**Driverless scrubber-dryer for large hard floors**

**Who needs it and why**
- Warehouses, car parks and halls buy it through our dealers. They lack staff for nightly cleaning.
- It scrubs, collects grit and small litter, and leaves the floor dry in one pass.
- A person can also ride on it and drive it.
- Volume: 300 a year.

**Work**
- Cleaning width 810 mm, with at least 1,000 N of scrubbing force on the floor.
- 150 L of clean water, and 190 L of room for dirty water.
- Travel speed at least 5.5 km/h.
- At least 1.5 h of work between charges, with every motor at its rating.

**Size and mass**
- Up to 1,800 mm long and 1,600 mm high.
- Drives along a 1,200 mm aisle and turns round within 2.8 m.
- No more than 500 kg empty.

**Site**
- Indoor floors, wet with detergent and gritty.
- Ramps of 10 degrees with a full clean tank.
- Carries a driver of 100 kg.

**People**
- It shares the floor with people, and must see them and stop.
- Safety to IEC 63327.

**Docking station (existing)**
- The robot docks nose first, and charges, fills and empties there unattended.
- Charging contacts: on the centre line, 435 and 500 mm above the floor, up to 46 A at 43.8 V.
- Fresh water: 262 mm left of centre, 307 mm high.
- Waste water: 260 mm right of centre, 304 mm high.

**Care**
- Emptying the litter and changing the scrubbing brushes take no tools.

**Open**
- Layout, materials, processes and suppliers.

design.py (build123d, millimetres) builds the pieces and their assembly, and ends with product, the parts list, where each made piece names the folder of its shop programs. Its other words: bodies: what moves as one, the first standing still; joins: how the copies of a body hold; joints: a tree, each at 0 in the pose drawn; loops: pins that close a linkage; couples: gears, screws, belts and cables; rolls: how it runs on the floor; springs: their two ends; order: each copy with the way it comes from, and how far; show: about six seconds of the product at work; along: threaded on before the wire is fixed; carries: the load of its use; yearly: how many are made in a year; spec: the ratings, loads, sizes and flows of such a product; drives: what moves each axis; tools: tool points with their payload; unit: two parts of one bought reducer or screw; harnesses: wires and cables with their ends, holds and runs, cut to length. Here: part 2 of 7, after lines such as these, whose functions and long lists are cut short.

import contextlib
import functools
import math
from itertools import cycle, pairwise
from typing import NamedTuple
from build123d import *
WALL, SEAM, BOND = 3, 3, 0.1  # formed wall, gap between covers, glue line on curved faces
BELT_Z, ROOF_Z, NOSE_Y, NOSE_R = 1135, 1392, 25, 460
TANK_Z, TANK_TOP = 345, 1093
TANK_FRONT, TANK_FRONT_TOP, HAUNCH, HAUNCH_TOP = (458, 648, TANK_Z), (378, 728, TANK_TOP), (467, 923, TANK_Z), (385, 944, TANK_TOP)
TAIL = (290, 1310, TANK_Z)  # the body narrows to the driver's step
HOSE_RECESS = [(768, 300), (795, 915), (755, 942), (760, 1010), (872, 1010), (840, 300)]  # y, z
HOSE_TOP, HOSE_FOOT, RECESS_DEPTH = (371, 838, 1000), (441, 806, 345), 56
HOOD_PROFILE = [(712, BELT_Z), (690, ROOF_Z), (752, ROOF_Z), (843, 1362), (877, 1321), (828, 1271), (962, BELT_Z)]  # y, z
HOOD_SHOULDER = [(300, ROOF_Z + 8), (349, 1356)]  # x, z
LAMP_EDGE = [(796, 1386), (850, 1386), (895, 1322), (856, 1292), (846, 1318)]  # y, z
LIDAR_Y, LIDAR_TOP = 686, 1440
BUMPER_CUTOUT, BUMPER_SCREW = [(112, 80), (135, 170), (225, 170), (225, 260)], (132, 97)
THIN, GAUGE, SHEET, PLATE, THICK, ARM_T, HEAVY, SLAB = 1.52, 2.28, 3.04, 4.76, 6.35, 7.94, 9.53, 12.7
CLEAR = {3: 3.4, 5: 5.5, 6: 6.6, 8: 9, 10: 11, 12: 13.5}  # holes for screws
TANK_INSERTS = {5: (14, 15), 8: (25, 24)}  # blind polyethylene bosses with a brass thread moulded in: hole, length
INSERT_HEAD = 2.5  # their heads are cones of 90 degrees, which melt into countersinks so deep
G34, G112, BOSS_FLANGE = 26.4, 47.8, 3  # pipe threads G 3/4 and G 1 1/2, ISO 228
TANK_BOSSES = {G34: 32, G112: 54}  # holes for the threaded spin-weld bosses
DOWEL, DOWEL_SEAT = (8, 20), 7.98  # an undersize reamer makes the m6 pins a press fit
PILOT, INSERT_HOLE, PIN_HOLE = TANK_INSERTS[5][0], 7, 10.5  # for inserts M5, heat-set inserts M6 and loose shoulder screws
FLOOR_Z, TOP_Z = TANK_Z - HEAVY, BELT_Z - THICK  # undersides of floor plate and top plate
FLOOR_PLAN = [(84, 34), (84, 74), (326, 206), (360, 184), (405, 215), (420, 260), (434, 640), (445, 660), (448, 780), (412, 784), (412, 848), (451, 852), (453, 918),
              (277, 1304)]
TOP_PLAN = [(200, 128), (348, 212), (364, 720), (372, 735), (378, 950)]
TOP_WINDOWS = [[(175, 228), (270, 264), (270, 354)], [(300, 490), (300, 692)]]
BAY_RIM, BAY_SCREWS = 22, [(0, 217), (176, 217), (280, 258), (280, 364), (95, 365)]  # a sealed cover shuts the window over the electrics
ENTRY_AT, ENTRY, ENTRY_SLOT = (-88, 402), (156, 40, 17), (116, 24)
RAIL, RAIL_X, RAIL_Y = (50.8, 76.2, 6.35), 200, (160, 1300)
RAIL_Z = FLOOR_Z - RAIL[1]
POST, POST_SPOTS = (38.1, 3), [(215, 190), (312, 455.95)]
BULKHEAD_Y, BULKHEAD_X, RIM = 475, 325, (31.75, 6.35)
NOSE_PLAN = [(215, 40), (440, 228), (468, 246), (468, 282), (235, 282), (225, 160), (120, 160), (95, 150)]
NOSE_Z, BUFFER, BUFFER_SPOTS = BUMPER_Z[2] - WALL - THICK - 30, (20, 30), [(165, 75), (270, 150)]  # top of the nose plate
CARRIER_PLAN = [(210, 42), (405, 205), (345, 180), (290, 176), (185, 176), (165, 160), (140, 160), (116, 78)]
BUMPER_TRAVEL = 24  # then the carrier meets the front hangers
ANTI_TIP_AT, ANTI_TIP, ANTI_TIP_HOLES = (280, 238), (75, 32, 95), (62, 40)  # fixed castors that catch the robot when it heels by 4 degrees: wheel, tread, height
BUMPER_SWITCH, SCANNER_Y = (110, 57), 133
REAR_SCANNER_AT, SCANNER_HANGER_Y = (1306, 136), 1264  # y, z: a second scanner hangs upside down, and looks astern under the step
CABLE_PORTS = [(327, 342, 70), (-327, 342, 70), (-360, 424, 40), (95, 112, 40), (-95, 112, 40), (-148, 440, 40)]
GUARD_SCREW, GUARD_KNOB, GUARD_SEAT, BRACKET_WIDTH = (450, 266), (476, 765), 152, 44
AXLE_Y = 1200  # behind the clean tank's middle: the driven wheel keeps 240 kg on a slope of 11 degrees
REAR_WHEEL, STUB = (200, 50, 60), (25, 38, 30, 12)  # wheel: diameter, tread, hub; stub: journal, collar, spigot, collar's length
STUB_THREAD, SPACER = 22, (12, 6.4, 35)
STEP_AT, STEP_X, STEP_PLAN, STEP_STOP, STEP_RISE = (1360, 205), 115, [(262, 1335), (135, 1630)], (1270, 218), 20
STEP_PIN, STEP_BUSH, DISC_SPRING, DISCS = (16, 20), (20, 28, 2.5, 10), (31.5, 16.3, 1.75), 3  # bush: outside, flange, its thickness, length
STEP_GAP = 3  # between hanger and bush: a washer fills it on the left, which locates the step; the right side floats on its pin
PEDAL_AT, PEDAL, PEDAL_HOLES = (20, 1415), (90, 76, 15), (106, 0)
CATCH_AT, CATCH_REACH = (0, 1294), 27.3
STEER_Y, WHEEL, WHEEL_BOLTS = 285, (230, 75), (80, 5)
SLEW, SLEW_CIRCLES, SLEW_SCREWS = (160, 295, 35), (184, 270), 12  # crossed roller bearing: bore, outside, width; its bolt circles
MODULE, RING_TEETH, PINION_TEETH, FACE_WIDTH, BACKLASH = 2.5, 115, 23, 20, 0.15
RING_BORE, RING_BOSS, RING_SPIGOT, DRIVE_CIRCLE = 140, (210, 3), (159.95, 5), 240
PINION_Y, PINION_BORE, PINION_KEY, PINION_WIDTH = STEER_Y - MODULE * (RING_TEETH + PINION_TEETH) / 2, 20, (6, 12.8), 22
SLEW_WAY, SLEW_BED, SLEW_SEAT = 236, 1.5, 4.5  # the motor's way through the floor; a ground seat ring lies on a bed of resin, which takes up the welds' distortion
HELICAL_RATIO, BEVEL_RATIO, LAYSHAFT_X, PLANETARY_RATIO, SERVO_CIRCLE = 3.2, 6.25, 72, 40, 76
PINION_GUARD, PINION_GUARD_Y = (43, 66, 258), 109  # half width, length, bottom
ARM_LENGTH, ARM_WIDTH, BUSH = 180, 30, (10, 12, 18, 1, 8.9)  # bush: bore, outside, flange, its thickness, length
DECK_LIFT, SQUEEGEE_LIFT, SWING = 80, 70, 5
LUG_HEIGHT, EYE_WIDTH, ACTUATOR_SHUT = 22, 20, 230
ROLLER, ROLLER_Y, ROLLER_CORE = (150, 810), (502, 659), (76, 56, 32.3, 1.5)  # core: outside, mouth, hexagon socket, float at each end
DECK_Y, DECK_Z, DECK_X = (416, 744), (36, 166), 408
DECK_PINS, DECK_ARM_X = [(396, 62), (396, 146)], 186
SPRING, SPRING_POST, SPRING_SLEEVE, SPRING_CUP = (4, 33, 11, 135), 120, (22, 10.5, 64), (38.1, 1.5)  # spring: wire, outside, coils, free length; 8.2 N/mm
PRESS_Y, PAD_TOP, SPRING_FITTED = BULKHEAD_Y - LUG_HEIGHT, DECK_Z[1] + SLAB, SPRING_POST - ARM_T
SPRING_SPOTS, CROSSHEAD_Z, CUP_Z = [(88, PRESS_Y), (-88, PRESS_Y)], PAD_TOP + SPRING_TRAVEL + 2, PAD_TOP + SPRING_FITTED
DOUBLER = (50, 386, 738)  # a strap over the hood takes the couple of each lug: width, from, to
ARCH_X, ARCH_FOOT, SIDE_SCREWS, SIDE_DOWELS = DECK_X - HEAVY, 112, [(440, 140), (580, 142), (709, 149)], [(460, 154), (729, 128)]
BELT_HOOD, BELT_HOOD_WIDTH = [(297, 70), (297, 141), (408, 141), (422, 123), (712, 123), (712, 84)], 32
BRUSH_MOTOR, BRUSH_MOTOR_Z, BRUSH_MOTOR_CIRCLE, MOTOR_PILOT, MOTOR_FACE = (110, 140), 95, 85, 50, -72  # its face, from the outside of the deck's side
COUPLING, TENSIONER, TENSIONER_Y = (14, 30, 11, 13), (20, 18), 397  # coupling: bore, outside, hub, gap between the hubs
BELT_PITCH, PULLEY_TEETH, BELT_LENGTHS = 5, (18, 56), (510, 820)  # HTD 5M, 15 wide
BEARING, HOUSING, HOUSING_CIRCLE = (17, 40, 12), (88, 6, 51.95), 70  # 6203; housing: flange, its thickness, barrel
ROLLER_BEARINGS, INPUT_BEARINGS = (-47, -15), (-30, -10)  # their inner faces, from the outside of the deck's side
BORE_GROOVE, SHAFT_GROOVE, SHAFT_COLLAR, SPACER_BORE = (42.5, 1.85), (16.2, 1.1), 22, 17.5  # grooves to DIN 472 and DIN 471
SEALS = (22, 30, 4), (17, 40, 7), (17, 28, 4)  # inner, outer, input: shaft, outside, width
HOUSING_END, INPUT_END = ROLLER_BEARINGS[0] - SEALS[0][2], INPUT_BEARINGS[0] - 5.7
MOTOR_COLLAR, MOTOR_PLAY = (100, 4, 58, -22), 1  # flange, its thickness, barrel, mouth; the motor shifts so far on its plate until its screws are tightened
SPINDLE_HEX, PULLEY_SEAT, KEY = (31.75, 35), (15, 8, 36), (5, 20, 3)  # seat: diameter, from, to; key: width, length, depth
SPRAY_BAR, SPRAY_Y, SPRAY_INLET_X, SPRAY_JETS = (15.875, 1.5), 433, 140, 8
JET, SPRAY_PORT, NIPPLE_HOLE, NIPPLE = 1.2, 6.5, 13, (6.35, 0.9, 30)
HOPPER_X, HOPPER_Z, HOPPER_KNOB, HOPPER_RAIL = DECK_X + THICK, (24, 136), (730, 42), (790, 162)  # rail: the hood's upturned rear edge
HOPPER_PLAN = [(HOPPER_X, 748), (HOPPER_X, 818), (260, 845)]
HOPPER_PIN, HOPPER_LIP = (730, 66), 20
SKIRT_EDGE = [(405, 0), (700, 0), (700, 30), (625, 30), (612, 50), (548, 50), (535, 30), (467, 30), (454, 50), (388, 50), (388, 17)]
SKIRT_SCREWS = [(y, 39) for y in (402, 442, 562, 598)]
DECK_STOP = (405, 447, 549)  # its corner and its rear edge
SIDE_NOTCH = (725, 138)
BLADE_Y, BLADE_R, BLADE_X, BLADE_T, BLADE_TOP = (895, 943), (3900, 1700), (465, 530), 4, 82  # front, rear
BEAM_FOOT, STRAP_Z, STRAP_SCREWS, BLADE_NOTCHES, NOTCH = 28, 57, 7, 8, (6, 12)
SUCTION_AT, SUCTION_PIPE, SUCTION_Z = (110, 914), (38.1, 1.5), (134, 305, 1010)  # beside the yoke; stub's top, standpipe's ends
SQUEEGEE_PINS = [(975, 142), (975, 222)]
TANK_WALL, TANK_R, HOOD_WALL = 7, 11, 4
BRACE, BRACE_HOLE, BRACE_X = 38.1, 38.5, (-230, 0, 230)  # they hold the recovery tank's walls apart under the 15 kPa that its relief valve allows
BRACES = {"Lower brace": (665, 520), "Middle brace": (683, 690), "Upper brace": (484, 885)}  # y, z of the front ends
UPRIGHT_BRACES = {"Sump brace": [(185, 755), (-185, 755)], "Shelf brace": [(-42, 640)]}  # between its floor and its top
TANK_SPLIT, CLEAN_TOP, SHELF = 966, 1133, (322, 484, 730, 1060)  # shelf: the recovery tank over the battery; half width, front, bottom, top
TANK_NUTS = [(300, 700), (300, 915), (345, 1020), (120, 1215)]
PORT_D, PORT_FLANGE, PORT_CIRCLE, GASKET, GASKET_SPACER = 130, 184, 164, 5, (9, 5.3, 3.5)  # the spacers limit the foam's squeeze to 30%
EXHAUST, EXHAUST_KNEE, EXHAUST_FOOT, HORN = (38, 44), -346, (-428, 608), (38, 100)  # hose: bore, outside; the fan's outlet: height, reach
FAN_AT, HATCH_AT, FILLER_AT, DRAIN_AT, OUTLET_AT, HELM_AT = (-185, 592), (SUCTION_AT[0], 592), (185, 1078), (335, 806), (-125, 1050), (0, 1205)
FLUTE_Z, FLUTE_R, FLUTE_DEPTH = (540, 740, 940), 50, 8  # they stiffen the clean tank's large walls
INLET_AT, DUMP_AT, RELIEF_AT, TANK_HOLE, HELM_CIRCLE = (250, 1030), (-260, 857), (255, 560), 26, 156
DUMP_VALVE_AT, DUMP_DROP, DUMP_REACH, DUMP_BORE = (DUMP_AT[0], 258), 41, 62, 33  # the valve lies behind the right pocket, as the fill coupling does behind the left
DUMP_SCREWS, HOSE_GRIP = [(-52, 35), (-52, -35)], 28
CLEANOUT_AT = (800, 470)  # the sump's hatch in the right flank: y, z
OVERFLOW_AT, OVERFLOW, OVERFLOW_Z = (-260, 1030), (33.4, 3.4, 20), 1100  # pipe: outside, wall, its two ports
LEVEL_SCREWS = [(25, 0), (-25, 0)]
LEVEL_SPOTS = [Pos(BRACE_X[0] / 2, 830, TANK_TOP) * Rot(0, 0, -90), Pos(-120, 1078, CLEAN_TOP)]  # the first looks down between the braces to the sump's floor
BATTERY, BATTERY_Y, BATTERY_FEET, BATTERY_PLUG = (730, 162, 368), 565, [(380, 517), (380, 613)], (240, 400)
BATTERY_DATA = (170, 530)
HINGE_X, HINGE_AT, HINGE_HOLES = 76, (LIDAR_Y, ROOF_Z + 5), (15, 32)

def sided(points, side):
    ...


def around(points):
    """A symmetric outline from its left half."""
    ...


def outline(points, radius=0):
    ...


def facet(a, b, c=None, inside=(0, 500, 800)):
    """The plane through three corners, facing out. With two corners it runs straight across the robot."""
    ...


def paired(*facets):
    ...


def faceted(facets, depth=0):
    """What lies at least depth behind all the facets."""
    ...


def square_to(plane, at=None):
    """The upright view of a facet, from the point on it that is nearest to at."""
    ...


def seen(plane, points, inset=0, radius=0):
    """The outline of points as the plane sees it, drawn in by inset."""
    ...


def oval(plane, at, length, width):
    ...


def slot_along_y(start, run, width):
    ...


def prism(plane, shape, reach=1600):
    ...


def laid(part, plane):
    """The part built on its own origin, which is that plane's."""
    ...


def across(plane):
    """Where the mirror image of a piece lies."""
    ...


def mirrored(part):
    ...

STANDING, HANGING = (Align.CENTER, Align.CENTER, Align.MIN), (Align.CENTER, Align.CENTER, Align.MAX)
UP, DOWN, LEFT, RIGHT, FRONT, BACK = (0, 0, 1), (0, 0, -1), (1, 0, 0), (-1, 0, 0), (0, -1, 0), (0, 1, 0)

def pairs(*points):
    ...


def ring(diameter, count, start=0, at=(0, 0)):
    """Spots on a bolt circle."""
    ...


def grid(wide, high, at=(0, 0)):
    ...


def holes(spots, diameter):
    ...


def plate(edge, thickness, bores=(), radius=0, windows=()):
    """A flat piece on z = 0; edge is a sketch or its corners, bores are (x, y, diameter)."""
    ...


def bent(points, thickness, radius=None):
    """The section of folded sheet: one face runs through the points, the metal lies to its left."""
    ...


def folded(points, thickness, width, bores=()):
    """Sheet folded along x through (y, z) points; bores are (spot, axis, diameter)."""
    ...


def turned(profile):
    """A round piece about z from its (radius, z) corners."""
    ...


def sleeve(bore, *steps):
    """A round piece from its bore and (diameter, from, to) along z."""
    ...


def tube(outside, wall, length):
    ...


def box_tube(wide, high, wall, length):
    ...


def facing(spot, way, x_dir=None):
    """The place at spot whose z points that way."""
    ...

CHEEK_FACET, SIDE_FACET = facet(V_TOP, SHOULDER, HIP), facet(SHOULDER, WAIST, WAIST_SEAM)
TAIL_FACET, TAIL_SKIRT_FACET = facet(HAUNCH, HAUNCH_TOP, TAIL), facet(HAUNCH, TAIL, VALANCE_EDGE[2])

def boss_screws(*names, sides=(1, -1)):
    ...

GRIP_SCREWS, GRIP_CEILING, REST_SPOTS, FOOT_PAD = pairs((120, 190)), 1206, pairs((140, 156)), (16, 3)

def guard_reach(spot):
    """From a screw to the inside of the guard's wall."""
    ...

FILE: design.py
def guard_tab(spot, half, ahead=11):
    return [(-half, -ahead), (guard_reach(spot), -ahead), (guard_reach(spot), 11), (-half, 11)]


def make_front_guard_tab():
    """Its fork slides forward onto a stud under the nose plate"""
    return plate(guard_tab(GUARD_SCREW, 14, 7), HEAVY, windows=[slot_along_y((0, 0), -20, PIN_HOLE)])


def make_gap_strip():
    """Bonded inside the guard, it closes the gap to the bumper and bends aside when that gives; drawn in the guard's y and z."""
    return plate([(2 - BUMPER_TRAVEL, -72), (30, -72), (30, -28), (5, -28), (5, -3), (2 - BUMPER_TRAVEL, -3)], BLADE_T, radius=2)


def make_lidar_rim():
    """Edges the bumper's cut-out, under its two screws."""
    (x0, front), (x1, back) = BUMPER_CUTOUT[:2]
    return plate(around([(x0 + 26, front - 12), (x1 + 26, back), (x1, back), (x0, front)]), GAUGE, holes(pairs(BUMPER_SCREW), CLEAR[5]), 5)


def make_rear_guard_tab():
    return plate(guard_tab(GUARD_KNOB, 11), THICK, [(0, 0, CLEAR[6])])


# ---- Rotational mouldings
TANK_FACE = facet(TANK_FRONT, TANK_FRONT_TOP, inside=HAUNCH)
RECESS_PLANE = square_to(SIDE_FACET)


def on_side(y, z):
    n, o = SIDE_FACET.z_dir, SIDE_FACET.origin
    return (o.X - (n.Y * (y - o.Y) + n.Z * (z - o.Z)) / n.X, y, z)


def creases(part):
    """The edges at which two faces meet at an angle."""
    normals = {}
    for face in part.faces():
        for edge in face.edges():
            normals.setdefault(edge, []).append(face.normal_at(edge @ 0.5))
    return [edge for edge, n in normals.items() if len(n) == 2 and n[0].dot(n[1]) < 0.99]


@functools.cache
def recovery_body(depth):
    with BuildPart() as shelf:
        with Locations((0, SHELF[1] + depth, SHELF[2] + depth)):
            Box(2 * (SHELF[0] - depth), 330, SHELF[3] - SHELF[2] - 2 * depth, align=(Align.CENTER, Align.MIN, Align.MIN))
        fillet(shelf.edges(), TANK_R + 4 - depth)
    with BuildPart() as recess:
        with BuildSketch(RECESS_PLANE.offset(-RECESS_DEPTH - depth)):
            add(seen(RECESS_PLANE, [on_side(*p) for p in HOSE_RECESS], radius=16))
            if depth:
                offset(amount=depth)
        extrude(amount=2 * RECESS_DEPTH, dir=LEFT)
        fillet(recess.faces().sort_by(Axis((0, 0, 0), RECESS_PLANE.z_dir))[0].edges(), 10 + depth)
    with BuildPart() as body:
        add(faceted(paired(SIDE_FACET, TAIL_FACET, TANK_FACE, Plane.XY.offset(TANK_TOP), -Plane.XY.offset(TANK_Z), -Plane.XZ.offset(-TANK_SPLIT)), depth))
        fillet(body.edges(), TANK_R - depth)
        add(shelf.part)
        fillet(creases(body.part), 6 + depth)
        add(recess.part, mode=Mode.SUBTRACT)
        fillet(creases(body.part), max(10 - depth, 4))  # the melt gathers in these corners
    return body.part


@functools.cache
def clean_body(depth):
    with BuildPart() as body:
        add(faceted(paired(TAIL_FACET, Plane.XZ.offset(-TANK_SPLIT - 4), -Plane.XZ.offset(-TAIL[1]), Plane.XY.offset(CLEAN_TOP), -Plane.XY.offset(TANK_Z)), depth))
        fillet(body.edges(), TANK_R + 4 - depth)
        with Locations([(0, y, z) for y in (TANK_SPLIT + 4 + FLUTE_DEPTH - FLUTE_R, TAIL[1] + FLUTE_R - FLUTE_DEPTH) for z in FLUTE_Z]):
            Cylinder(FLUTE_R + depth, 2 * HAUNCH[0], rotation=(0, 90, 0), mode=Mode.SUBTRACT)
        fillet(creases(body.part), TANK_R - depth)
    return body.part


HOSE_PLANE = Plane(HOSE_FOOT, x_dir=(Vector(HOSE_TOP) - Vector(HOSE_FOOT)).cross(SIDE_FACET.z_dir), z_dir=Vector(HOSE_TOP) - Vector(HOSE_FOOT))
HOSE_LENGTH, DRAIN_HOSE, CLIP_AT, CLIP_MOUTH = round(math.dist(HOSE_TOP, HOSE_FOOT)) - 72, (30, 24), 520, 25
HOSE_CUFF, HOSE_NECK, CUFF_RISE = (435, 475), 26, 1.5  # where the ribs end in a cuff; the collar under the cap
CLIP_PLANE = square_to(SIDE_FACET.offset(-RECESS_DEPTH), HOSE_PLANE.offset(CLIP_AT).origin)
CLIP_SCREWS = grid(0, 64)
CLEANOUT_PLANE, HELM_SCREWS = across(square_to(SIDE_FACET, on_side(*CLEANOUT_AT))), ring(HELM_CIRCLE, 6, 30)
LEVEL_HOLES = [[((at * Pos(x, y)).position, UP, d) for x, y, d in [(0, 0, TANK_HOLE), *holes(LEVEL_SCREWS, PILOT)]] for at in LEVEL_SPOTS]
BRACE_SPANS = dict(zip(UPRIGHT_BRACES, ((TANK_Z, TANK_TOP), SHELF[2:])))
RECOVERY_HOLES = [  # spot, the way out, diameter
    *(((*p, TANK_Z), DOWN, TANK_INSERTS[8][0]) for p in pairs(*TANK_NUTS[:2])), ((*SUCTION_AT, TANK_Z), DOWN, 46),
    ((*DRAIN_AT, TANK_Z), DOWN, TANK_BOSSES[G34]), ((*DUMP_AT, TANK_Z), DOWN, TANK_BOSSES[G112]), ((*RELIEF_AT, SHELF[3]), UP, TANK_BOSSES[G112]), *LEVEL_HOLES[0],
    *((CLEANOUT_PLANE.from_local_coords(p), CLEANOUT_PLANE.z_dir, PILOT) for p in ring(PORT_CIRCLE, 4, 45)),
    *(((*p, SHELF[3]), UP, PILOT) for at in (FAN_AT, HATCH_AT) for p in ring(PORT_CIRCLE, 4, 45, at)),
    *((spot, way, BRACE_HOLE) for x in BRACE_X for y, z in BRACES.values() for spot, way in (((x, y, z), FRONT), ((x, TANK_SPLIT, z), BACK))),
    *(((*p, z), way, BRACE_HOLE) for name, spots in UPRIGHT_BRACES.items() for p in spots for z, way in zip(BRACE_SPANS[name], (DOWN, UP))),
    *((CLIP_PLANE.from_local_coords(p), CLIP_PLANE.z_dir, PILOT) for p in CLIP_SCREWS)]
CLEAN_HOLES = [*(((*p, TANK_Z), DOWN, TANK_INSERTS[8][0]) for p in pairs(*TANK_NUTS[2:])), *(((*p, TANK_Z), DOWN, TANK_BOSSES[G34]) for p in (OUTLET_AT, INLET_AT)),
               *LEVEL_HOLES[1], *(((*OVERFLOW_AT, z), way, OVERFLOW[0] + 0.1) for z, way in ((TANK_Z, DOWN), (CLEAN_TOP, UP))),
               *(((*p, CLEAN_TOP), UP, PILOT) for p in ring(PORT_CIRCLE, 4, 45, FILLER_AT) + [(HELM_AT[0] + x, HELM_AT[1] + y) for x, y in HELM_SCREWS])]


def countersink(d):
    """Its diameter on a hole for an insert, else 0."""
    return d + 2 * INSERT_HEAD if any(d == hole for hole, _ in TANK_INSERTS.values()) else 0


def hollow(body, wall, bores):
    with BuildPart() as moulding:
        add(body(0))
        add(body(wall), mode=Mode.SUBTRACT)
        add([Cylinder(d / 2, 4 * wall, mode=Mode.PRIVATE).moved(facing(spot, way)) for spot, way, d in bores], mode=Mode.SUBTRACT)
        add([turned([(0, -countersink(d) / 2), (countersink(d) / 2 + 1, 1), (0, 1)]).moved(facing(spot, way)) for spot, way, d in bores if countersink(d)],
            mode=Mode.SUBTRACT)
    return moulding.part


def make_recovery_tank():
    return hollow(recovery_body, TANK_WALL, RECOVERY_HOLES + [((*at, SHELF[3]), UP, PORT_D) for at in (FAN_AT, HATCH_AT)]
                  + [(CLEANOUT_PLANE.origin, CLEANOUT_PLANE.z_dir, PORT_D)])


def make_brace(name):
    start, end = BRACE_SPANS.get(name) or (BRACES[name][0], TANK_SPLIT)
    return sleeve(0, (BRACE, 0, end - start))


def make_overflow_pipe():
    """Vents the clean tank, and spills under the robot what the dock fills too much"""
    with BuildPart() as pipe:
        add(tube(*OVERFLOW[:2], CLEAN_TOP - TANK_Z))
        with Locations((0, 0, OVERFLOW_Z - TANK_Z)):
            Cylinder(OVERFLOW[2] / 2, 2 * OVERFLOW[0], rotation=(0, 90, 0), mode=Mode.SUBTRACT)
    return pipe.part


def make_clean_tank():
    return hollow(clean_body, TANK_WALL, CLEAN_HOLES + [((*FILLER_AT, CLEAN_TOP), UP, PORT_D)])


@functools.cache
def hood_body(depth):
    with BuildPart() as flanks:
        for y in (HOOD_PROFILE[1][0] - 20, HOOD_PROFILE[-1][0] + 20):
            grow = on_side(y, ROOF_Z)[0] - on_side(HOOD_PROFILE[1][0], ROOF_Z)[0]
            (x0, z0), (_, z1) = HOOD_SHOULDER
            x1 = on_side(y, z1)[0]
            with BuildSketch(Plane.XZ.offset(-y)):
                add(outline(around([(on_side(y, TANK_TOP)[0], TANK_TOP), (x1, z1), (2 * (x0 + grow) - x1, 2 * z0 - z1)]), 20))
                if depth:
                    offset(amount=-depth)
        loft(ruled=True)
    with BuildPart() as body:
        with BuildSketch(Plane.YZ):
            add(outline(HOOD_PROFILE, 11))
            if depth:
                offset(amount=-depth)
        extrude(amount=450, both=True)
        add(flanks.part, mode=Mode.INTERSECT)
        fillet(creases(body.part), 8 - depth)
    return body.part


CONSOLE = square_to(facet((0, *HOOD_PROFILE[-2]), (0, *HOOD_PROFILE[-1])), (0, 886, 1212))
SCREEN, SCREEN_SCREWS, STOP_X, KEY_X = (200, 120, 24), grid(218, 90), 280, 175
CONSOLE_HAND_HOLE = 104  # behind the screen; a hand reaches the buttons' plugs and nuts through it
HOOD_FRONT = facet((0, *HOOD_PROFILE[0]), (0, *HOOD_PROFILE[1]), inside=CONSOLE.origin)
HOOD_HAND_HOLES, HOOD_SCREWS, HOOD_CABLE, HELM_WAY = holes(pairs((190, 820)), 130), pairs((310, 745), (310, 900)), (-60, 707, 1190), (0, -76)
LIDAR_WELL, WELL_BELOW, LIDAR_Z = 64, 12, LIDAR_TOP - 66
ROOF_SCREWS, HINGE_SCREWS = ([p for x in (HINGE_X, -HINGE_X) for p in grid(2 * HINGE_HOLES[0], 0, (x, HINGE_AT[0] + way * HINGE_HOLES[1]))] for way in (-1, 1))
HOOD_HOLES = [*(((*p, ROOF_Z), UP, PILOT) for p in HINGE_SCREWS),
              *((CONSOLE.from_local_coords((x, y)), CONSOLE.z_dir, d) for x, y,
                d in [(*HELM_WAY, 16), *holes(SCREEN_SCREWS, PILOT), *holes([(STOP_X, 0), (-STOP_X, 0), (KEY_X, 0)], 22.5)]),
              *(((*p, BELT_Z), DOWN, TANK_INSERTS[8][0]) for p in HOOD_SCREWS), (HOOD_CABLE, HOOD_FRONT.z_dir, 44)]


def make_hood():
    with BuildPart() as hood:
        add(hollow(hood_body, HOOD_WALL, HOOD_HOLES + [((x, y, BELT_Z), DOWN, d) for x, y, d in HOOD_HAND_HOLES]
                   + [(CONSOLE.origin, CONSOLE.z_dir, CONSOLE_HAND_HOLE)]))
        with Locations((0, LIDAR_Y, LIDAR_Z - WELL_BELOW)):
            Cylinder(LIDAR_WELL / 2, 60, align=STANDING, mode=Mode.SUBTRACT)
    return hood.part


LAMP_PLANE, LAMP_X = Plane((330, 850, 1335)), 270


@functools.cache
def make_left_tail_lamp():
    with BuildPart() as lens:
        with BuildSketch(Plane.YZ.offset(LAMP_X)):
            add(outline(LAMP_EDGE))
        extrude(amount=120)
        add(hood_body(-4), mode=Mode.INTERSECT)
        add(hood_body(-BOND), mode=Mode.SUBTRACT)
        with Locations(LAMP_LED):  # room for the LED strip, and the screws
            Box(46, 9, 4.2, mode=Mode.SUBTRACT)
            with Locations(LAMP_SCREWS):
                Cylinder(CLEAR[5] / 2, 12, mode=Mode.SUBTRACT)
    return laid(lens.part, LAMP_PLANE)


def make_right_tail_lamp():
    return mirrored(make_left_tail_lamp())


LAMP_LED, LAMP_SCREWS = square_to(facet((0, *HOOD_PROFILE[3]), (0, *HOOD_PROFILE[4])), (309, 861, 1340)), grid(58, 0)
HOOD_HOLES += [(p.from_local_coords((x, y)), p.z_dir, d) for p in (LAMP_LED, across(LAMP_LED)) for x, y, d in [(0, 0, 8.5), *holes(LAMP_SCREWS, PILOT)]]


def make_hose_clip():
    axis = CLIP_PLANE.location.inverse() * HOSE_PLANE.offset(CLIP_AT).location
    with BuildPart() as clip:
        with BuildSketch():
            RectangleRounded(24, 80, 5)
            with Locations(CLIP_SCREWS):
                Circle(CLEAR[5] / 2, mode=Mode.SUBTRACT)
        extrude(amount=5)
        Box(10, 40, axis.position.Z - 10, align=STANDING)
        with Locations(axis):
            Cylinder(DRAIN_HOSE[0] / 2 + 3, 44)
            Cylinder(DRAIN_HOSE[0] / 2, 60, mode=Mode.SUBTRACT)
        with BuildSketch(Plane(axis.position, x_dir=Vector(UP).cross(axis.z_axis.direction), z_dir=axis.z_axis.direction)):  # the mouth, with flared lips
            add(outline(around([(CLIP_MOUTH / 2, 0), (CLIP_MOUTH / 2, 9), (CLIP_MOUTH / 2 + 10, 21)])))
        extrude(amount=30, both=True, mode=Mode.SUBTRACT)
    return clip.part


MAST_Y, MAST_SCREWS, LIDAR_SCREWS = 478, pairs((12, 455)), grid(30, 0, (0, LIDAR_Y - 6))


def make_lidar_mast():
    """Stands on the top plate over the bulkhead"""
    section = [(MAST_Y - 48, BELT_Z), (MAST_Y, BELT_Z), (MAST_Y + 50, LIDAR_Z - 80), (LIDAR_Y - 70, LIDAR_Z - ARM_T), (LIDAR_Y + 14, LIDAR_Z - ARM_T)]
    return folded(section, ARM_T, 50, [*(((*p, BELT_Z), UP, CLEAR[6]) for p in MAST_SCREWS), *(((*p, LIDAR_Z), UP, CLEAR[5]) for p in LIDAR_SCREWS),
                                       ((0, LIDAR_Y - 16, LIDAR_Z), UP, 18)])


# ---- Frame
SLEW_SPOTS = [ring(d, SLEW_SCREWS, 15, (0, STEER_Y)) for d in SLEW_CIRCLES]
SERVO_SCREWS, SCANNER_SCREWS = ring(SERVO_CIRCLE, 4, 45, (0, PINION_Y)), grid(32, 0, (0, SCANNER_Y))
SWITCH_SCREWS = [p for at in pairs(BUMPER_SWITCH) for p in grid(20, 0, at)]
SLEW_DOWELS = ring(SLEW[1] + DOWEL[0] + 0.04, 4, 45, (0, STEER_Y))[:2]  # a vee, into which the bearing is pushed from the front
ANTI_TIP_SCREWS, PEDAL_SCREWS = [p for at in pairs(ANTI_TIP_AT) for p in grid(*ANTI_TIP_HOLES, at)], grid(*PEDAL_HOLES, PEDAL_AT)
CATCH_SCREWS, PIPE_SCREWS, PINION_GUARD_SCREWS = grid(56, 0, CATCH_AT), grid(0, 94, SUCTION_AT), grid(2 * PINION_GUARD[0] + 32, 0, (0, PINION_GUARD_Y))
ENTRY_SCREWS, REAR_SCANNER_SCREWS = grid(ENTRY[0] - 16, 0, ENTRY_AT), [(x, REAR_SCANNER_AT[0]) for x, _ in SCANNER_SCREWS]
BOSSES_ON_FLOOR, BOSSES_UNDER_FLOOR, BOSSES_UNDER_TOP = ("Nose boss", "Cheek foot", "Fascia foot",
                                                         "Side foot"), ("Valance boss", "Tail boss"), ("Front boss", "Cheek boss", "Side boss")


def frame_pins(pins, lift, way):
    """Where parallel arms hang in the frame: they swing evenly about the level."""
    return [(y + way * math.sqrt(ARM_LENGTH**2 - (lift / 2) ** 2), z + lift / 2) for y, z in pins]


DECK_PIVOTS, SQUEEGEE_PIVOTS = frame_pins(DECK_PINS, DECK_LIFT, -1), frame_pins(SQUEEGEE_PINS, SQUEEGEE_LIFT, 1)


def make_floor_plate():
    ways = [(0, STEER_Y, SLEW_WAY), (0, PINION_Y, 48.2), (*SUCTION_AT, 70), *((x, y + 2, 48) for x, y in SPRING_SPOTS),
            *holes([DRAIN_AT, OVERFLOW_AT, OUTLET_AT, INLET_AT], 50), (*DUMP_AT, 70), *CABLE_PORTS, *holes(SLEW_DOWELS, DOWEL_SEAT)]
    clear = holes(pairs(*TANK_NUTS), CLEAR[8]) + holes(boss_screws(*BOSSES_ON_FLOOR), CLEAR[6])
    tapped = holes(SLEW_SPOTS[1] + pairs(*BATTERY_FEET), 10) + holes(CATCH_SCREWS + PINION_GUARD_SCREWS, 5)
    tapped += [(DUMP_VALVE_AT[0] + x, DUMP_VALVE_AT[1] + y, 5) for x, y in DUMP_SCREWS]
    tapped += holes([*SERVO_SCREWS, *PIPE_SCREWS, *boss_screws(*BOSSES_UNDER_FLOOR)], 6)
    edge, half = around(FLOOR_PLAN), EXHAUST[1] / 2 + 2
    edge[-6:-6] = [(EXHAUST_FOOT[0] + x, EXHAUST_FOOT[1] + y) for x, y in ((-5, half), (half + 4, half), (half + 4, -half), (-3, -half))]  # for the exhaust hose
    return plate(edge, HEAVY, ways + clear + tapped + sided(unit_holes(UNDERSIDE), -1), 4, [oval(Plane.XY, (0, PRESS_Y - 1), 70, 42)])


def slew_shim(thickness):
    return plate(oval(Plane.XY, (0, 0), 0, SLEW[1] - 1), thickness, [(0, 0, SLEW_WAY), *holes(ring(SLEW_CIRCLES[1], SLEW_SCREWS, 15), CLEAR[10])])


def make_slewing_seat():
    """Ground on both faces."""
    return slew_shim(SLEW_SEAT)


def make_resin_bed():
    """Cast after welding and coating, while the seat is screwed to a ground setting plate: the seat stays flat to 0.02."""
    return slew_shim(SLEW_BED)


def make_rail():
    return box_tube(*RAIL, RAIL_Y[1] - RAIL_Y[0])


def make_post():
    with BuildPart() as post:
        add(box_tube(POST[0], *POST, TOP_Z - TANK_Z))
        with Locations(Plane((0, 0, 60), z_dir=FRONT)):
            Cylinder(3, POST[0], align=STANDING, mode=Mode.SUBTRACT)  # vents it while it is welded
    return post.part


def make_bulkhead():
    arch = [(SPRING_SPOTS[0][0] + u, TANK_Z + v) for u, v in ((-16, 0), (-16, 46), (16, 46), (16, 0))]  # the raised spring cups pass here
    edge = around([*arch, (BULKHEAD_X, TANK_Z), (BULKHEAD_X, TOP_Z)])
    return plate(edge, THICK, [*unit_holes(PANEL), (*BATTERY_DATA, 44)],
                 windows=[outline([(BATTERY_PLUG[0] + u, BATTERY_PLUG[1] + v) for u, v in around([(45, -30), (45, 30)])], 8)])


def make_top_plate():
    clear = holes(boss_screws(*BOSSES_UNDER_TOP), CLEAR[6]) + holes(HOOD_SCREWS, CLEAR[8])
    tapped = holes([*boss_screws("Band boss"), *MAST_SCREWS], 6) + holes(GRIP_SCREWS + around(BAY_SCREWS) + ENTRY_SCREWS, 5)
    windows = [*(outline(around(w), 15) for w in TOP_WINDOWS), oval(Plane.XY, ENTRY_AT, *ENTRY_SLOT)]
    return plate(around(TOP_PLAN), THICK, clear + tapped + HOOD_HAND_HOLES, 4, windows)


def bay_outline():
    return seen(Plane.XY, around(TOP_WINDOWS[0]), -BAY_RIM, 12)


def make_bay_cover():
    return plate(bay_outline(), SHEET, holes(around(BAY_SCREWS), CLEAR[5]))


def make_bay_gasket():
    return plate(bay_outline(), GASKET, holes(around(BAY_SCREWS), GASKET_SPACER[0] + 0.5), windows=[outline(around(TOP_WINDOWS[0]), 15)])


RIM_ENDS = [Vector(x - 8, y + dy, TOP_Z - RIM[0] / 2) for (x, y), dy in zip(TOP_PLAN[-2:], (0, -8))]


def make_rim_strip():
    with BuildPart() as strip:
        Box(*RIM, round((RIM_ENDS[1] - RIM_ENDS[0]).length), align=STANDING)
    return strip.part


def make_front_hanger():
    stop = CARRIER_PLAN[4][1] + BUMPER_TRAVEL
    edge = [(125, NOSE_Z), (160, NOSE_Z), (160, 105), (200, 82), (240, 82), (275, RAIL_Z), (stop, RAIL_Z), (stop, 150), (125, 138)]
    return plate(edge, SLAB, holes(DECK_PIVOTS, 8))


def make_nose_plate():
    bores = holes(pairs(*BUFFER_SPOTS), CLEAR[6]) + holes(SCANNER_SCREWS, CLEAR[5]) + holes(pairs(GUARD_SCREW), 8) + holes(SWITCH_SCREWS, 5)
    bores += holes(ANTI_TIP_SCREWS, 6)
    return plate(around(NOSE_PLAN), HEAVY, bores, 5)


def make_wheel_hanger():
    edge = [(AXLE_Y + u, z) for u, z in around([(85, RAIL_Z), (38, REAR_WHEEL[0] / 2 - 22), (20, REAR_WHEEL[0] / 2 - 40)])]
    return plate(edge, SLAB, [(AXLE_Y, REAR_WHEEL[0] / 2, STUB[2] + 0.2)])


def stub_profile():
    journal, collar, spigot, length = STUB[0] / 2 - 0.005, STUB[1] / 2, STUB[2] / 2, STUB[3]
    end = length + REAR_WHEEL[2] - 0.2
    return [(spigot - 1, 4 - SLAB), (spigot, 5 - SLAB), (spigot, 0), (collar, 0), (collar, length - 2), (collar - 2, length), (journal, length), (journal, end - 1),
            (journal - 1, end)]


def make_stub_axle():
    profile = stub_profile()
    return turned([(0, profile[0][1]), *profile, (5, profile[-1][1]), (5, profile[-1][1] - STUB_THREAD), (0, profile[-1][1] - STUB_THREAD)])


def make_squeegee_hanger():
    y, z = SQUEEGEE_PIVOTS[0]
    return plate([(y + u, v) for u, v in around([(48, FLOOR_Z), (18, z - 10), (10, z - 18)])], SLAB, holes(SQUEEGEE_PIVOTS, 8))


def make_step_hanger():
    y, z = STEP_AT
    return plate([(y - 130, FLOOR_Z), (y - 112, z + 2), (y - 92, z - 18), (y + 8, z - 18), (y + 16, z - 10), (y + 16, z + 12), (y - 64, FLOOR_Z)], SLAB,
                 holes([STEP_AT, STEP_STOP], 12))


def make_scanner_hanger():
    y, z = REAR_SCANNER_AT
    return folded([(SCANNER_HANGER_Y, FLOOR_Z), (SCANNER_HANGER_Y, z), (y + 26, z)], THICK, 50, [((*p, z), UP, CLEAR[5]) for p in REAR_SCANNER_SCREWS])


def make_actuator_lug():
    with BuildSketch() as edge:
        add(outline([(-LUG_HEIGHT, -17), (0, -12), (0, 12), (-LUG_HEIGHT, 17)]))
        Circle(12)
    return plate(edge.sketch, PLATE, [(0, 0, BUSH[0] + 0.3)])


def make_guard_bracket():
    """Its seat lies on the origin, and has a thread for either side."""
    return folded([(-52, FLOOR_Z - GUARD_SEAT), (-52, -ARM_T), (12, -ARM_T)], ARM_T, BRACKET_WIDTH, [((*p, 0), UP, 6) for p in grid(BRACKET_WIDTH / 2, 0)])


def make_bumper_carrier():
    return plate(around(CARRIER_PLAN), THICK, holes(pairs(*BUFFER_SPOTS, BUMPER_SWITCH), 6) + holes(pairs(BUMPER_SCREW), 5), 3)


# ---- Driver's step
def make_step_tread():
    (wide, front), (narrow, back) = STEP_PLAN
    inner, outer, end = STEP_X - STEP_GAP - 1, STEP_X + SLAB + STEP_GAP + 1, STEP_AT[0] + 90
    edge = around([(inner, front), (inner, end), (outer, end), (outer, front), (wide, front), (narrow, back)])
    drains = [(x, front + 50 * row, 24) for x in (-60, 0, 60) for row in range(3, 6) if (x, row) != (0, 3)]
    return plate(edge, HEAVY, drains + holes(pairs(*((165, front + 50 * row) for row in (1, 2, 3))), 24) + holes(PEDAL_SCREWS, 5), 4)


def make_step_rib():
    (y, z), top, toe = STEP_AT, STEP_AT[1] + STEP_RISE, STEP_STOP[1] - STEP_PIN[0] / 2
    edge = [(STEP_STOP[0] - 12, toe), (STEP_STOP[0] - 12, toe - 16), (y, z - 30), (y + 60, z - 30), (STEP_PLAN[1][1] - 15, top - 14), (STEP_PLAN[1][1] - 15, top),
            (y - 22, top), (y - 45, toe)]
    return plate(edge, ARM_T, [(y, z, STEP_BUSH[0])], 2)

# ---- Steering gears
def gear_outline(teeth):
    """Involute teeth of 20 degrees; one stands on +x."""
    pitch, angle = MODULE * teeth / 2, math.radians(20)
    base, root, tip = pitch * math.cos(angle), pitch - 1.25 * MODULE, pitch + MODULE
    start = math.hypot(base, pitch * math.sin(angle) - MODULE / math.sin(angle))
    involute = lambda r: math.tan(math.acos(base / r)) - math.acos(base / r)
    half = lambda r: (math.pi * MODULE / 2 - BACKLASH) / (2 * pitch) + involute(pitch) - involute(r)
    spot = lambda r, a: (r * math.cos(a), r * math.sin(a))
    with BuildSketch() as wheel:
        with BuildLine():
            for k in range(teeth):
                at, step = math.tau * k / teeth, math.tau / teeth
                for side in (-1, 1):
                    ThreePointArc([spot(r, at + side * half(r)) for r in (start, pitch, tip)])
                ThreePointArc([spot(tip, at + side * half(tip)) for side in (-1, 0, 1)])
                ThreePointArc(spot(start, at + half(start)), spot(root, at + step / 2), spot(start, at + step - half(start)))
        make_face()
    return wheel.sketch


def ring_profile():
    bore, tip, boss, spigot, seat = RING_BORE / 2, MODULE * (RING_TEETH + 2) / 2, RING_BOSS[0] / 2, RING_SPIGOT[0] / 2, FACE_WIDTH + RING_BOSS[1]
    top = seat + RING_SPIGOT[1]
    return [(bore + 1, 0), (tip, 0), (tip, FACE_WIDTH), (boss, FACE_WIDTH), (boss, seat), (spigot, seat), (spigot, top - 1), (spigot - 1, top), (bore, top), (bore, 1)]


def make_ring_gear():
    with BuildPart() as gear:
        with BuildSketch():
            add(gear_outline(RING_TEETH))
            Circle(RING_BOSS[0] / 2, mode=Mode.SUBTRACT)
        extrude(amount=FACE_WIDTH)
        add(turned([(min(r, RING_BOSS[0] / 2), z) for k, (r, z) in enumerate(ring_profile()) if k != 2]))
        with Locations(ring(DRIVE_CIRCLE, 4, 45)):
            Hole(6)
        with Locations([facing((*p, 0), DOWN) for p in ring(SLEW_CIRCLES[0], SLEW_SCREWS, 15)]):
            CounterSinkHole(CLEAR[10] / 2, 11.2, counter_sink_angle=90)
    return gear.part


def make_pinion():
    with BuildPart() as pinion:
        with BuildSketch():
            add(gear_outline(PINION_TEETH))
            Circle(PINION_BORE / 2, mode=Mode.SUBTRACT)
        extrude(amount=PINION_WIDTH)
        chamfer([e for e in pinion.edges().filter_by(GeomType.CIRCLE).group_by(Axis.Z)[-1] if e.is_closed], 0.5)
        Box(PINION_KEY[1], PINION_KEY[0], PINION_WIDTH, align=(Align.MIN, Align.CENTER, Align.MIN), mode=Mode.SUBTRACT)  # keyway to DIN 6885
    return pinion.part


def make_pinion_guard():
    """Keeps fingers out of the mesh; it lies across the robot."""
    half, length, bottom = PINION_GUARD
    section = around([(half + 26, FLOOR_Z), (half, FLOOR_Z), (half, bottom)])
    return folded(section, GAUGE, length, [((0, x, FLOOR_Z), UP, CLEAR[5]) for x, _ in PINION_GUARD_SCREWS])


# ---- Scrub deck
PULLEY_D = [BELT_PITCH * teeth / math.pi for teeth in PULLEY_TEETH]


def motor_y(roller, belt):
    """Where a belt of that length puts its motor."""
    free = belt - math.pi * sum(PULLEY_D) / 2
    centres = (free + math.sqrt(free**2 - 2 * (PULLEY_D[1] - PULLEY_D[0]) ** 2)) / 4
    return roller - math.sqrt(centres**2 - (BRUSH_MOTOR_Z - ROLLER[0] / 2) ** 2)


BRUSH_MOTOR_Y = round(motor_y(ROLLER_Y[0], BELT_LENGTHS[0]), 1)  # the long belt spans the same place


def make_lift_arm():
    return plate(oval(Plane.XY, (ARM_LENGTH / 2, 0), ARM_LENGTH + ARM_WIDTH, ARM_WIDTH), ARM_T, holes([(0, 0), (ARM_LENGTH, 0)], BUSH[1]))


def make_deck_hood():
    gutter = HOPPER_Z[1] + 8
    section = [HOPPER_RAIL, (HOPPER_RAIL[0], gutter), (DECK_Y[1], gutter), (DECK_Y[1], DECK_Z[1]), (DECK_Y[0], DECK_Z[1]), (DECK_Y[0], DECK_Z[0])]
    return folded(section, SHEET, 2 * DECK_X, [((SPRAY_INLET_X, SPRAY_Y, DECK_Z[1]), UP, NIPPLE_HOLE), *(((*p, DECK_Z[1]), UP, PIN_HOLE) for p in SPRING_SPOTS)])


def make_deck_arch():
    """The rollers slide out through it when a side is off."""
    front, back, top = DECK_Y[0] + SHEET, DECK_Y[1] - SHEET, DECK_Z[1] - SHEET
    with BuildSketch() as edge:
        add(outline([(front, ARCH_FOOT), (back, ARCH_FOOT), (back, top - 5), (back - 5, top), (front + 5, top), (front, top - 5)]))
        with Locations([(y, ROLLER[0] / 2) for y in ROLLER_Y]):
            Circle(ROLLER[0] / 2 + 3, mode=Mode.SUBTRACT)
    return plate(edge.sketch, HEAVY, holes(SIDE_SCREWS, 6) + holes(SIDE_DOWELS, DOWEL_SEAT))


def make_belt_hood():
    return folded(BELT_HOOD, THIN, BELT_HOOD_WIDTH)


def make_spring_pad():
    half = SPRING_SPOTS[0][0] + 20
    return plate(around([(half, DECK_Y[0] + 10), (half, PRESS_Y + 22)]), SLAB, holes(SPRING_SPOTS, 8), 5)


def make_deck_doubler():
    wide, front, back = DOUBLER
    return plate(around([(wide / 2, front), (wide / 2, back)]), HEAVY, radius=5)


def make_crosshead():
    """The springs stand through it, in its two cups."""
    x = SPRING_SPOTS[0][0]
    edge = around([(25, PRESS_Y - 17), (x - 12, PRESS_Y - 29), (x + 28, PRESS_Y - 29), (x + 28, PRESS_Y + 29)])
    return plate(edge, ARM_T, holes(SPRING_SPOTS, SPRING_CUP[0] - 2 * SPRING_CUP[1]), 8)


def make_spring_cup():
    return tube(*SPRING_CUP, CUP_Z - CROSSHEAD_Z - ARM_T)


def make_cup_lid():
    return plate(oval(Plane.XY, (0, 0), 0, SPRING_CUP[0]), SPRING_POST - SPRING_FITTED, [(0, 0, PIN_HOLE)])


def make_deck_spring():
    return tube(SPRING[1], SPRING[0], SPRING_FITTED)


def make_deck_side():
    """Its upper rear corner is notched to pass under the guard's bracket."""
    low, high, (notch_y, notch_z) = DECK_Z[0] - 10, DECK_Z[1] + 5, SIDE_NOTCH
    edge = [(292, 62), (320, low), (DECK_Y[1], low), (DECK_Y[1], notch_z), (notch_y, notch_z), (notch_y, high), (DECK_Y[0], high), (DECK_Y[0] - 20, 146), (292, 146)]
    seats = [(BRUSH_MOTOR_Y, BRUSH_MOTOR_Z), *((y, ROLLER[0] / 2) for y in ROLLER_Y)]
    bores = [h for at in seats for h in [(*at, HOUSING[2] + 0.25), *holes(ring(HOUSING_CIRCLE, 3, 90, at), 6)]]
    bores += [*holes(SIDE_SCREWS, CLEAR[6]), *holes(SIDE_DOWELS, DOWEL[0] + 0.2), *holes(SKIRT_SCREWS, 5), (*HOPPER_KNOB, 6), (*HOPPER_PIN, DOWEL_SEAT)]
    return plate(edge, THICK, bores, 4, [slot_along_y((TENSIONER_Y, 110), 17, 8.3)])


def make_motor_plate():
    """Keeps the motor on the deck when a side is off. The motor's screws are tightened with the side on, which centres it."""
    at = y, z = BRUSH_MOTOR_Y, BRUSH_MOTOR_Z
    edge = [(DECK_Y[0], z - 50), (DECK_Y[0], z + 50), (y - 34, z + 42), (y - 42, z + 34), (y - 42, z - 34), (y - 34, z - 42)]
    return plate(edge, THICK, [(*at, MOTOR_COLLAR[2] + 2 * MOTOR_PLAY), *holes(ring(BRUSH_MOTOR_CIRCLE, 4, 45, at), CLEAR[6] + 2 * MOTOR_PLAY)],
                 windows=[oval(Plane.XY, (y - 35, z), 70, COUPLING[1] + 2)])


def make_deck_skirt():
    return plate(SKIRT_EDGE, BLADE_T, holes(SKIRT_SCREWS, CLEAR[5]), 3)


def make_deck_lug():
    (y, low), (_, high) = DECK_PINS
    edge = [(DECK_Y[0], low - 16), (DECK_Y[0], DECK_Z[1]), (DOUBLER[1], DECK_Z[1]), (y - 15, high + 8), (y - 15, low - 8), (y - 8, low - 16)]
    return plate(edge, SLAB, holes(DECK_PINS, 8))


@functools.cache
def make_left_deck_stop():
    """Steadies the raised deck under the floor plate."""
    (x, front, back), high = DECK_STOP, FLOOR_Z - DECK_LIFT - DECK_Z[1] - 1
    with BuildPart() as stop:
        with BuildSketch(Plane.XY.offset(DECK_Z[1])):
            add(bent([(x - 60, front), (x, front), (x, back)], SHEET))
        extrude(amount=high)
        with BuildSketch(Plane.XZ.offset(-front)):
            add(outline([(x - 18, DECK_Z[1]), (x - 60, DECK_Z[1] + 55), (x - 60, DECK_Z[1])]))
        extrude(amount=10, both=True, mode=Mode.SUBTRACT)
    return stop.part


def make_right_deck_stop():
    return mirrored(make_left_deck_stop())


SPRAY_LENGTH = 2 * ARCH_X


def make_spray_bar():
    with BuildPart() as pipe:
        add(box_tube(SPRAY_BAR[0], *SPRAY_BAR, SPRAY_LENGTH))
        with Locations([Plane((0, 0, SPRAY_LENGTH * (k + 0.5) / SPRAY_JETS), z_dir=FRONT) for k in range(SPRAY_JETS)]):
            Cylinder(JET / 2, SPRAY_BAR[0], align=STANDING, mode=Mode.SUBTRACT)
        with Locations(Plane((0, 0, ARCH_X + SPRAY_INLET_X), z_dir=BACK)):
            Cylinder(SPRAY_PORT / 2, SPRAY_BAR[0], align=STANDING, mode=Mode.SUBTRACT)
    return pipe.part


def make_spray_nipple():
    return tube(*NIPPLE)


def housing_outside(end):
    """From the inner end outward; z = 0 lies on the deck's side."""
    flange, top, barrel = HOUSING
    return [(barrel / 2 - 1, end), (barrel / 2, end + 2), (barrel / 2, 0), (flange / 2, 0), (flange / 2, top - 0.5), (flange / 2 - 0.5, top)]


def housing_profiles():
    """Outside and bore of a roller's housing, whose bearings go in from the flange."""
    seat, shoulder, top = BEARING[1] / 2, SEALS[0][1] / 2, HOUSING[1]
    return housing_outside(HOUSING_END), [(shoulder, HOUSING_END), (shoulder, ROLLER_BEARINGS[0]), (seat, ROLLER_BEARINGS[0]), (seat, top - 0.5), (seat + 0.5, top)]


def input_housing_profiles():
    """Its bearings go in from the inner end, which brings the outer one close to the belt."""
    seat, shoulder, stop = BEARING[1] / 2, SEALS[2][1] / 2, INPUT_BEARINGS[1] + BEARING[2]
    return housing_outside(INPUT_END), [(seat + 0.5, INPUT_END), (seat, INPUT_END + 0.5), (seat, stop), (shoulder, stop), (shoulder, HOUSING[1])]


CIRCLIP_Z, INPUT_GROOVE_Z = ROLLER_BEARINGS[1] + BEARING[2], INPUT_BEARINGS[0] - BORE_GROOVE[1]


def flanged_housing(outside, bore, groove):
    with BuildPart() as housing:
        add(turned(outside + bore[::-1]))
        with Locations((0, 0, groove)):
            Cylinder(BORE_GROOVE[0] / 2, BORE_GROOVE[1], align=STANDING, mode=Mode.SUBTRACT)
        with Locations([(*p, HOUSING[1]) for p in ring(HOUSING_CIRCLE, 3)]):
            CounterSinkHole(CLEAR[6] / 2, 6.72, counter_sink_angle=90)
    return housing.part


def make_bearing_housing():
    return flanged_housing(*housing_profiles(), CIRCLIP_Z)


def make_input_housing():
    return flanged_housing(*input_housing_profiles(), INPUT_GROOVE_Z)


def collar_profiles():
    """Outside and bore, from the motor outward."""
    (flange, thickness, barrel, mouth), foot, seat = MOTOR_COLLAR, MOTOR_FACE + 0.3, MOTOR_FACE + THICK
    pilot, guide = MOTOR_PILOT / 2 + 0.01, HOUSING[2] / 2 + 0.025
    outside = [(barrel / 2, foot), (barrel / 2, seat), (flange / 2, seat), (flange / 2, seat + thickness), (barrel / 2, seat + thickness), (barrel / 2, mouth)]
    return outside, [(pilot, foot), (pilot, seat), (guide, seat), (guide, mouth - 4), (guide + 1.5, mouth)]


def make_motor_collar():
    """Bored in one setting for the motor's pilot and the input housing's barrel: the coupling's halves stay within 0.1 of each other."""
    outside, bore = collar_profiles()
    with BuildPart() as collar:
        add(turned(outside + bore[::-1]))
        with Locations([(*p, outside[3][1]) for p in ring(BRUSH_MOTOR_CIRCLE, 4, 45)]):
            Hole(CLEAR[6] / 2)
    return collar.part


HEX_LEAD, HEX_Z = 10, HOUSING_END - 0.3  # radius of the hexagon's coned tip; its root
COUPLING_Z, JOURNAL = INPUT_END - 0.6 - COUPLING[2] - COUPLING[3] / 2, BEARING[0] / 2 + 0.006  # the journals are m5


def journal_profile(start, driven):
    """From the collar outward."""
    seat, end = PULLEY_SEAT[0] / 2 - 0.01, PULLEY_SEAT[1] if driven else HOUSING[1]
    profile = [(SHAFT_COLLAR / 2, start), (JOURNAL, start), (JOURNAL, end - 0.4), (JOURNAL - 0.4, end)]
    return profile + [(seat, end), (seat, PULLEY_SEAT[2] - 0.5), (seat - 0.5, PULLEY_SEAT[2])] * driven


def spindle_profile(driven):
    """From the hexagon outward."""
    return [(SHAFT_COLLAR / 2, HEX_Z), *journal_profile(ROLLER_BEARINGS[0], driven)]


def hexagon_blank(driven):
    profile, foot = spindle_profile(driven), HEX_Z - SPINDLE_HEX[1]
    with BuildPart() as shaft:
        with BuildSketch(Plane.XY.offset(foot)):
            RegularPolygon(SPINDLE_HEX[0] / 2, 6, major_radius=False)
        extrude(amount=profile[-1][1] - foot)
        add(turned([(0, foot), (HEX_LEAD, foot), (HEX_LEAD + 10, foot + 10), (HEX_LEAD + 10, HEX_Z), *profile, (0, profile[-1][1])]), mode=Mode.INTERSECT)
    return shaft.part


def input_profiles():
    """The coupling's end from its tip to the collar between the bearings, and the pulley's end."""
    r, foot, root, collar = COUPLING[0] / 2 - 0.01, COUPLING_Z + COUPLING[3] / 2 + 0.5, INPUT_BEARINGS[0] - 1, INPUT_BEARINGS[0] + BEARING[2]
    stub = [(r - 0.5, foot), (r, foot + 0.5), (r, root), (JOURNAL - 0.4, root), (JOURNAL, root + 0.4), (JOURNAL, collar), (SHAFT_COLLAR / 2, collar)]
    return stub, journal_profile(INPUT_BEARINGS[1], True)


def spindle(blank, driven, grooved=True):
    with BuildPart() as shaft:
        add(blank)
        if grooved:
            add(sleeve(SHAFT_GROOVE[0], (SHAFT_COLLAR, CIRCLIP_Z, CIRCLIP_Z + SHAFT_GROOVE[1])), mode=Mode.SUBTRACT)
        if driven:
            with BuildSketch(KEY_SEAT):
                SlotOverall(KEY[1], KEY[0])  # keyway to DIN 6885
            extrude(amount=KEY[0], mode=Mode.SUBTRACT)
    return shaft.part


KEY_SEAT = Plane((PULLEY_SEAT[0] / 2 - KEY[2], 0, sum(PULLEY_SEAT[1:]) / 2), x_dir=UP, z_dir=LEFT)


def make_drive_spindle():
    return spindle(hexagon_blank(True), True)


def make_idler_spindle():
    return spindle(hexagon_blank(False), False)


def make_input_spindle():
    stub, journal = input_profiles()
    return spindle(turned([(0, stub[0][1]), *stub, *journal, (0, journal[-1][1])]), True, grooved=False)


def make_bearing_spacer():
    return sleeve(SPACER_BORE, (SHAFT_COLLAR, ROLLER_BEARINGS[0] + BEARING[2], ROLLER_BEARINGS[1]))


def make_hopper_wall():
    with BuildPart() as wall:
        with BuildSketch(Plane.XY.offset(HOPPER_Z[0])):
            add(bent(around(HOPPER_PLAN), THIN))
        extrude(amount=HOPPER_Z[1] - HOPPER_Z[0])
    return wall.part


def make_hopper_floor():
    return plate(around([(HOPPER_X, ROLLER_Y[1] + 62), *HOPPER_PLAN[1:]]), THIN, [(40 * k, y, 6) for k in range(-9, 10) for y in (775, 800)])


def make_hopper_lip():
    """Keeps the litter in when the robot brakes."""
    return plate(around([(HOPPER_X - THIN, HOPPER_Z[0]), (HOPPER_X - THIN, HOPPER_Z[0] + HOPPER_LIP)]), THIN)


def make_hopper_roof():
    """Its front edge hooks over the rail."""
    (y, z), top = HOPPER_RAIL, HOPPER_Z[1]
    blank = folded([(y - 10, z - 9), (y - 7, z), (y + 5.5, z), (y + 5.5, top), (HOPPER_PLAN[-1][1], top)], THIN, 2 * HOPPER_X)
    with BuildPart() as roof:
        add(blank)
        add(prism(Plane.XY, outline(around(HOPPER_PLAN))), mode=Mode.INTERSECT)
    return roof.part


def make_hopper_handle():
    y, z = HOPPER_KNOB
    with BuildPart() as handle:
        with BuildSketch(Plane.XY.offset(z - 14)):
            add(bent([(HOPPER_X, y + 60), (HOPPER_X, y - 26), (HOPPER_X + 30, y - 26)], PLATE))
        extrude(amount=50)
        for spot, d in ((HOPPER_KNOB, CLEAR[6]), (HOPPER_PIN, DOWEL[0] + 0.4)):
            with Locations(Plane((HOPPER_X, *spot), z_dir=LEFT)):
                Cylinder(d / 2, 3 * PLATE, mode=Mode.SUBTRACT)
    return handle.part


# ---- Squeegee
def arc_strip(blade, layer):
    """Layer 0, 1, 2 is the wall, rubber or strap of the front or rear blade: inner radius, thickness, half angle, foot, top,
    angles of the screws, their holes, angles of the notches. Its axis is z, and it bulges toward +y."""
    thicknesses = (THICK, BLADE_T, THIN)
    reach = sum(thicknesses[:layer]) - THICK
    inner = BLADE_R[1] - BLADE_T + reach if blade else BLADE_R[0] - reach - thicknesses[layer]
    half = math.degrees(math.asin(BLADE_X[blade] / BLADE_R[blade]))
    screws = [(0.72 + 0.14 * blade) * half * (2 * k / (STRAP_SCREWS - 1) - 1) for k in range(STRAP_SCREWS)]
    notches = [half * ((2 * k + 1) / BLADE_NOTCHES - 1) for k in range(BLADE_NOTCHES)] if (blade, layer) == (0, 1) else []
    foot, top = ((BEAM_FOOT, BLADE_TOP), (0, BLADE_TOP), (STRAP_Z - 15, STRAP_Z + 15))[layer]
    return inner, thicknesses[layer], half * ((0.9, 1, 1), (0.89, 1, 0.99))[blade][layer], foot, top, screws, CLEAR[5] if layer else 5, notches


def on_arc(radius, angle, z):
    """The place on the arc that looks away from its axis."""
    return Rot(0, 0, angle) * facing((0, radius, z), BACK, LEFT)


def make_strip(blade, layer):
    inner, thickness, half, foot, top, screws, hole, notches = arc_strip(blade, layer)
    with BuildPart() as strip:
        with BuildSketch(Plane.YZ.rotated((0, 0, -half))):
            add(outline([(inner, foot), (inner + thickness, foot), (inner + thickness, top), (inner, top)]))
        revolve(axis=Axis.Z, revolution_arc=2 * half)
        with Locations([on_arc(inner, a, STRAP_Z) for a in screws]):
            Cylinder(hole / 2, 20, mode=Mode.SUBTRACT)
        if notches:
            with Locations([on_arc(inner, a, 0) for a in notches]):
                Box(NOTCH[0], 2 * NOTCH[1], 20, mode=Mode.SUBTRACT)
    return strip.part


def blade_y(blade, x):
    return BLADE_Y[blade] - BLADE_R[blade] + math.sqrt(BLADE_R[blade] ** 2 - x**2)
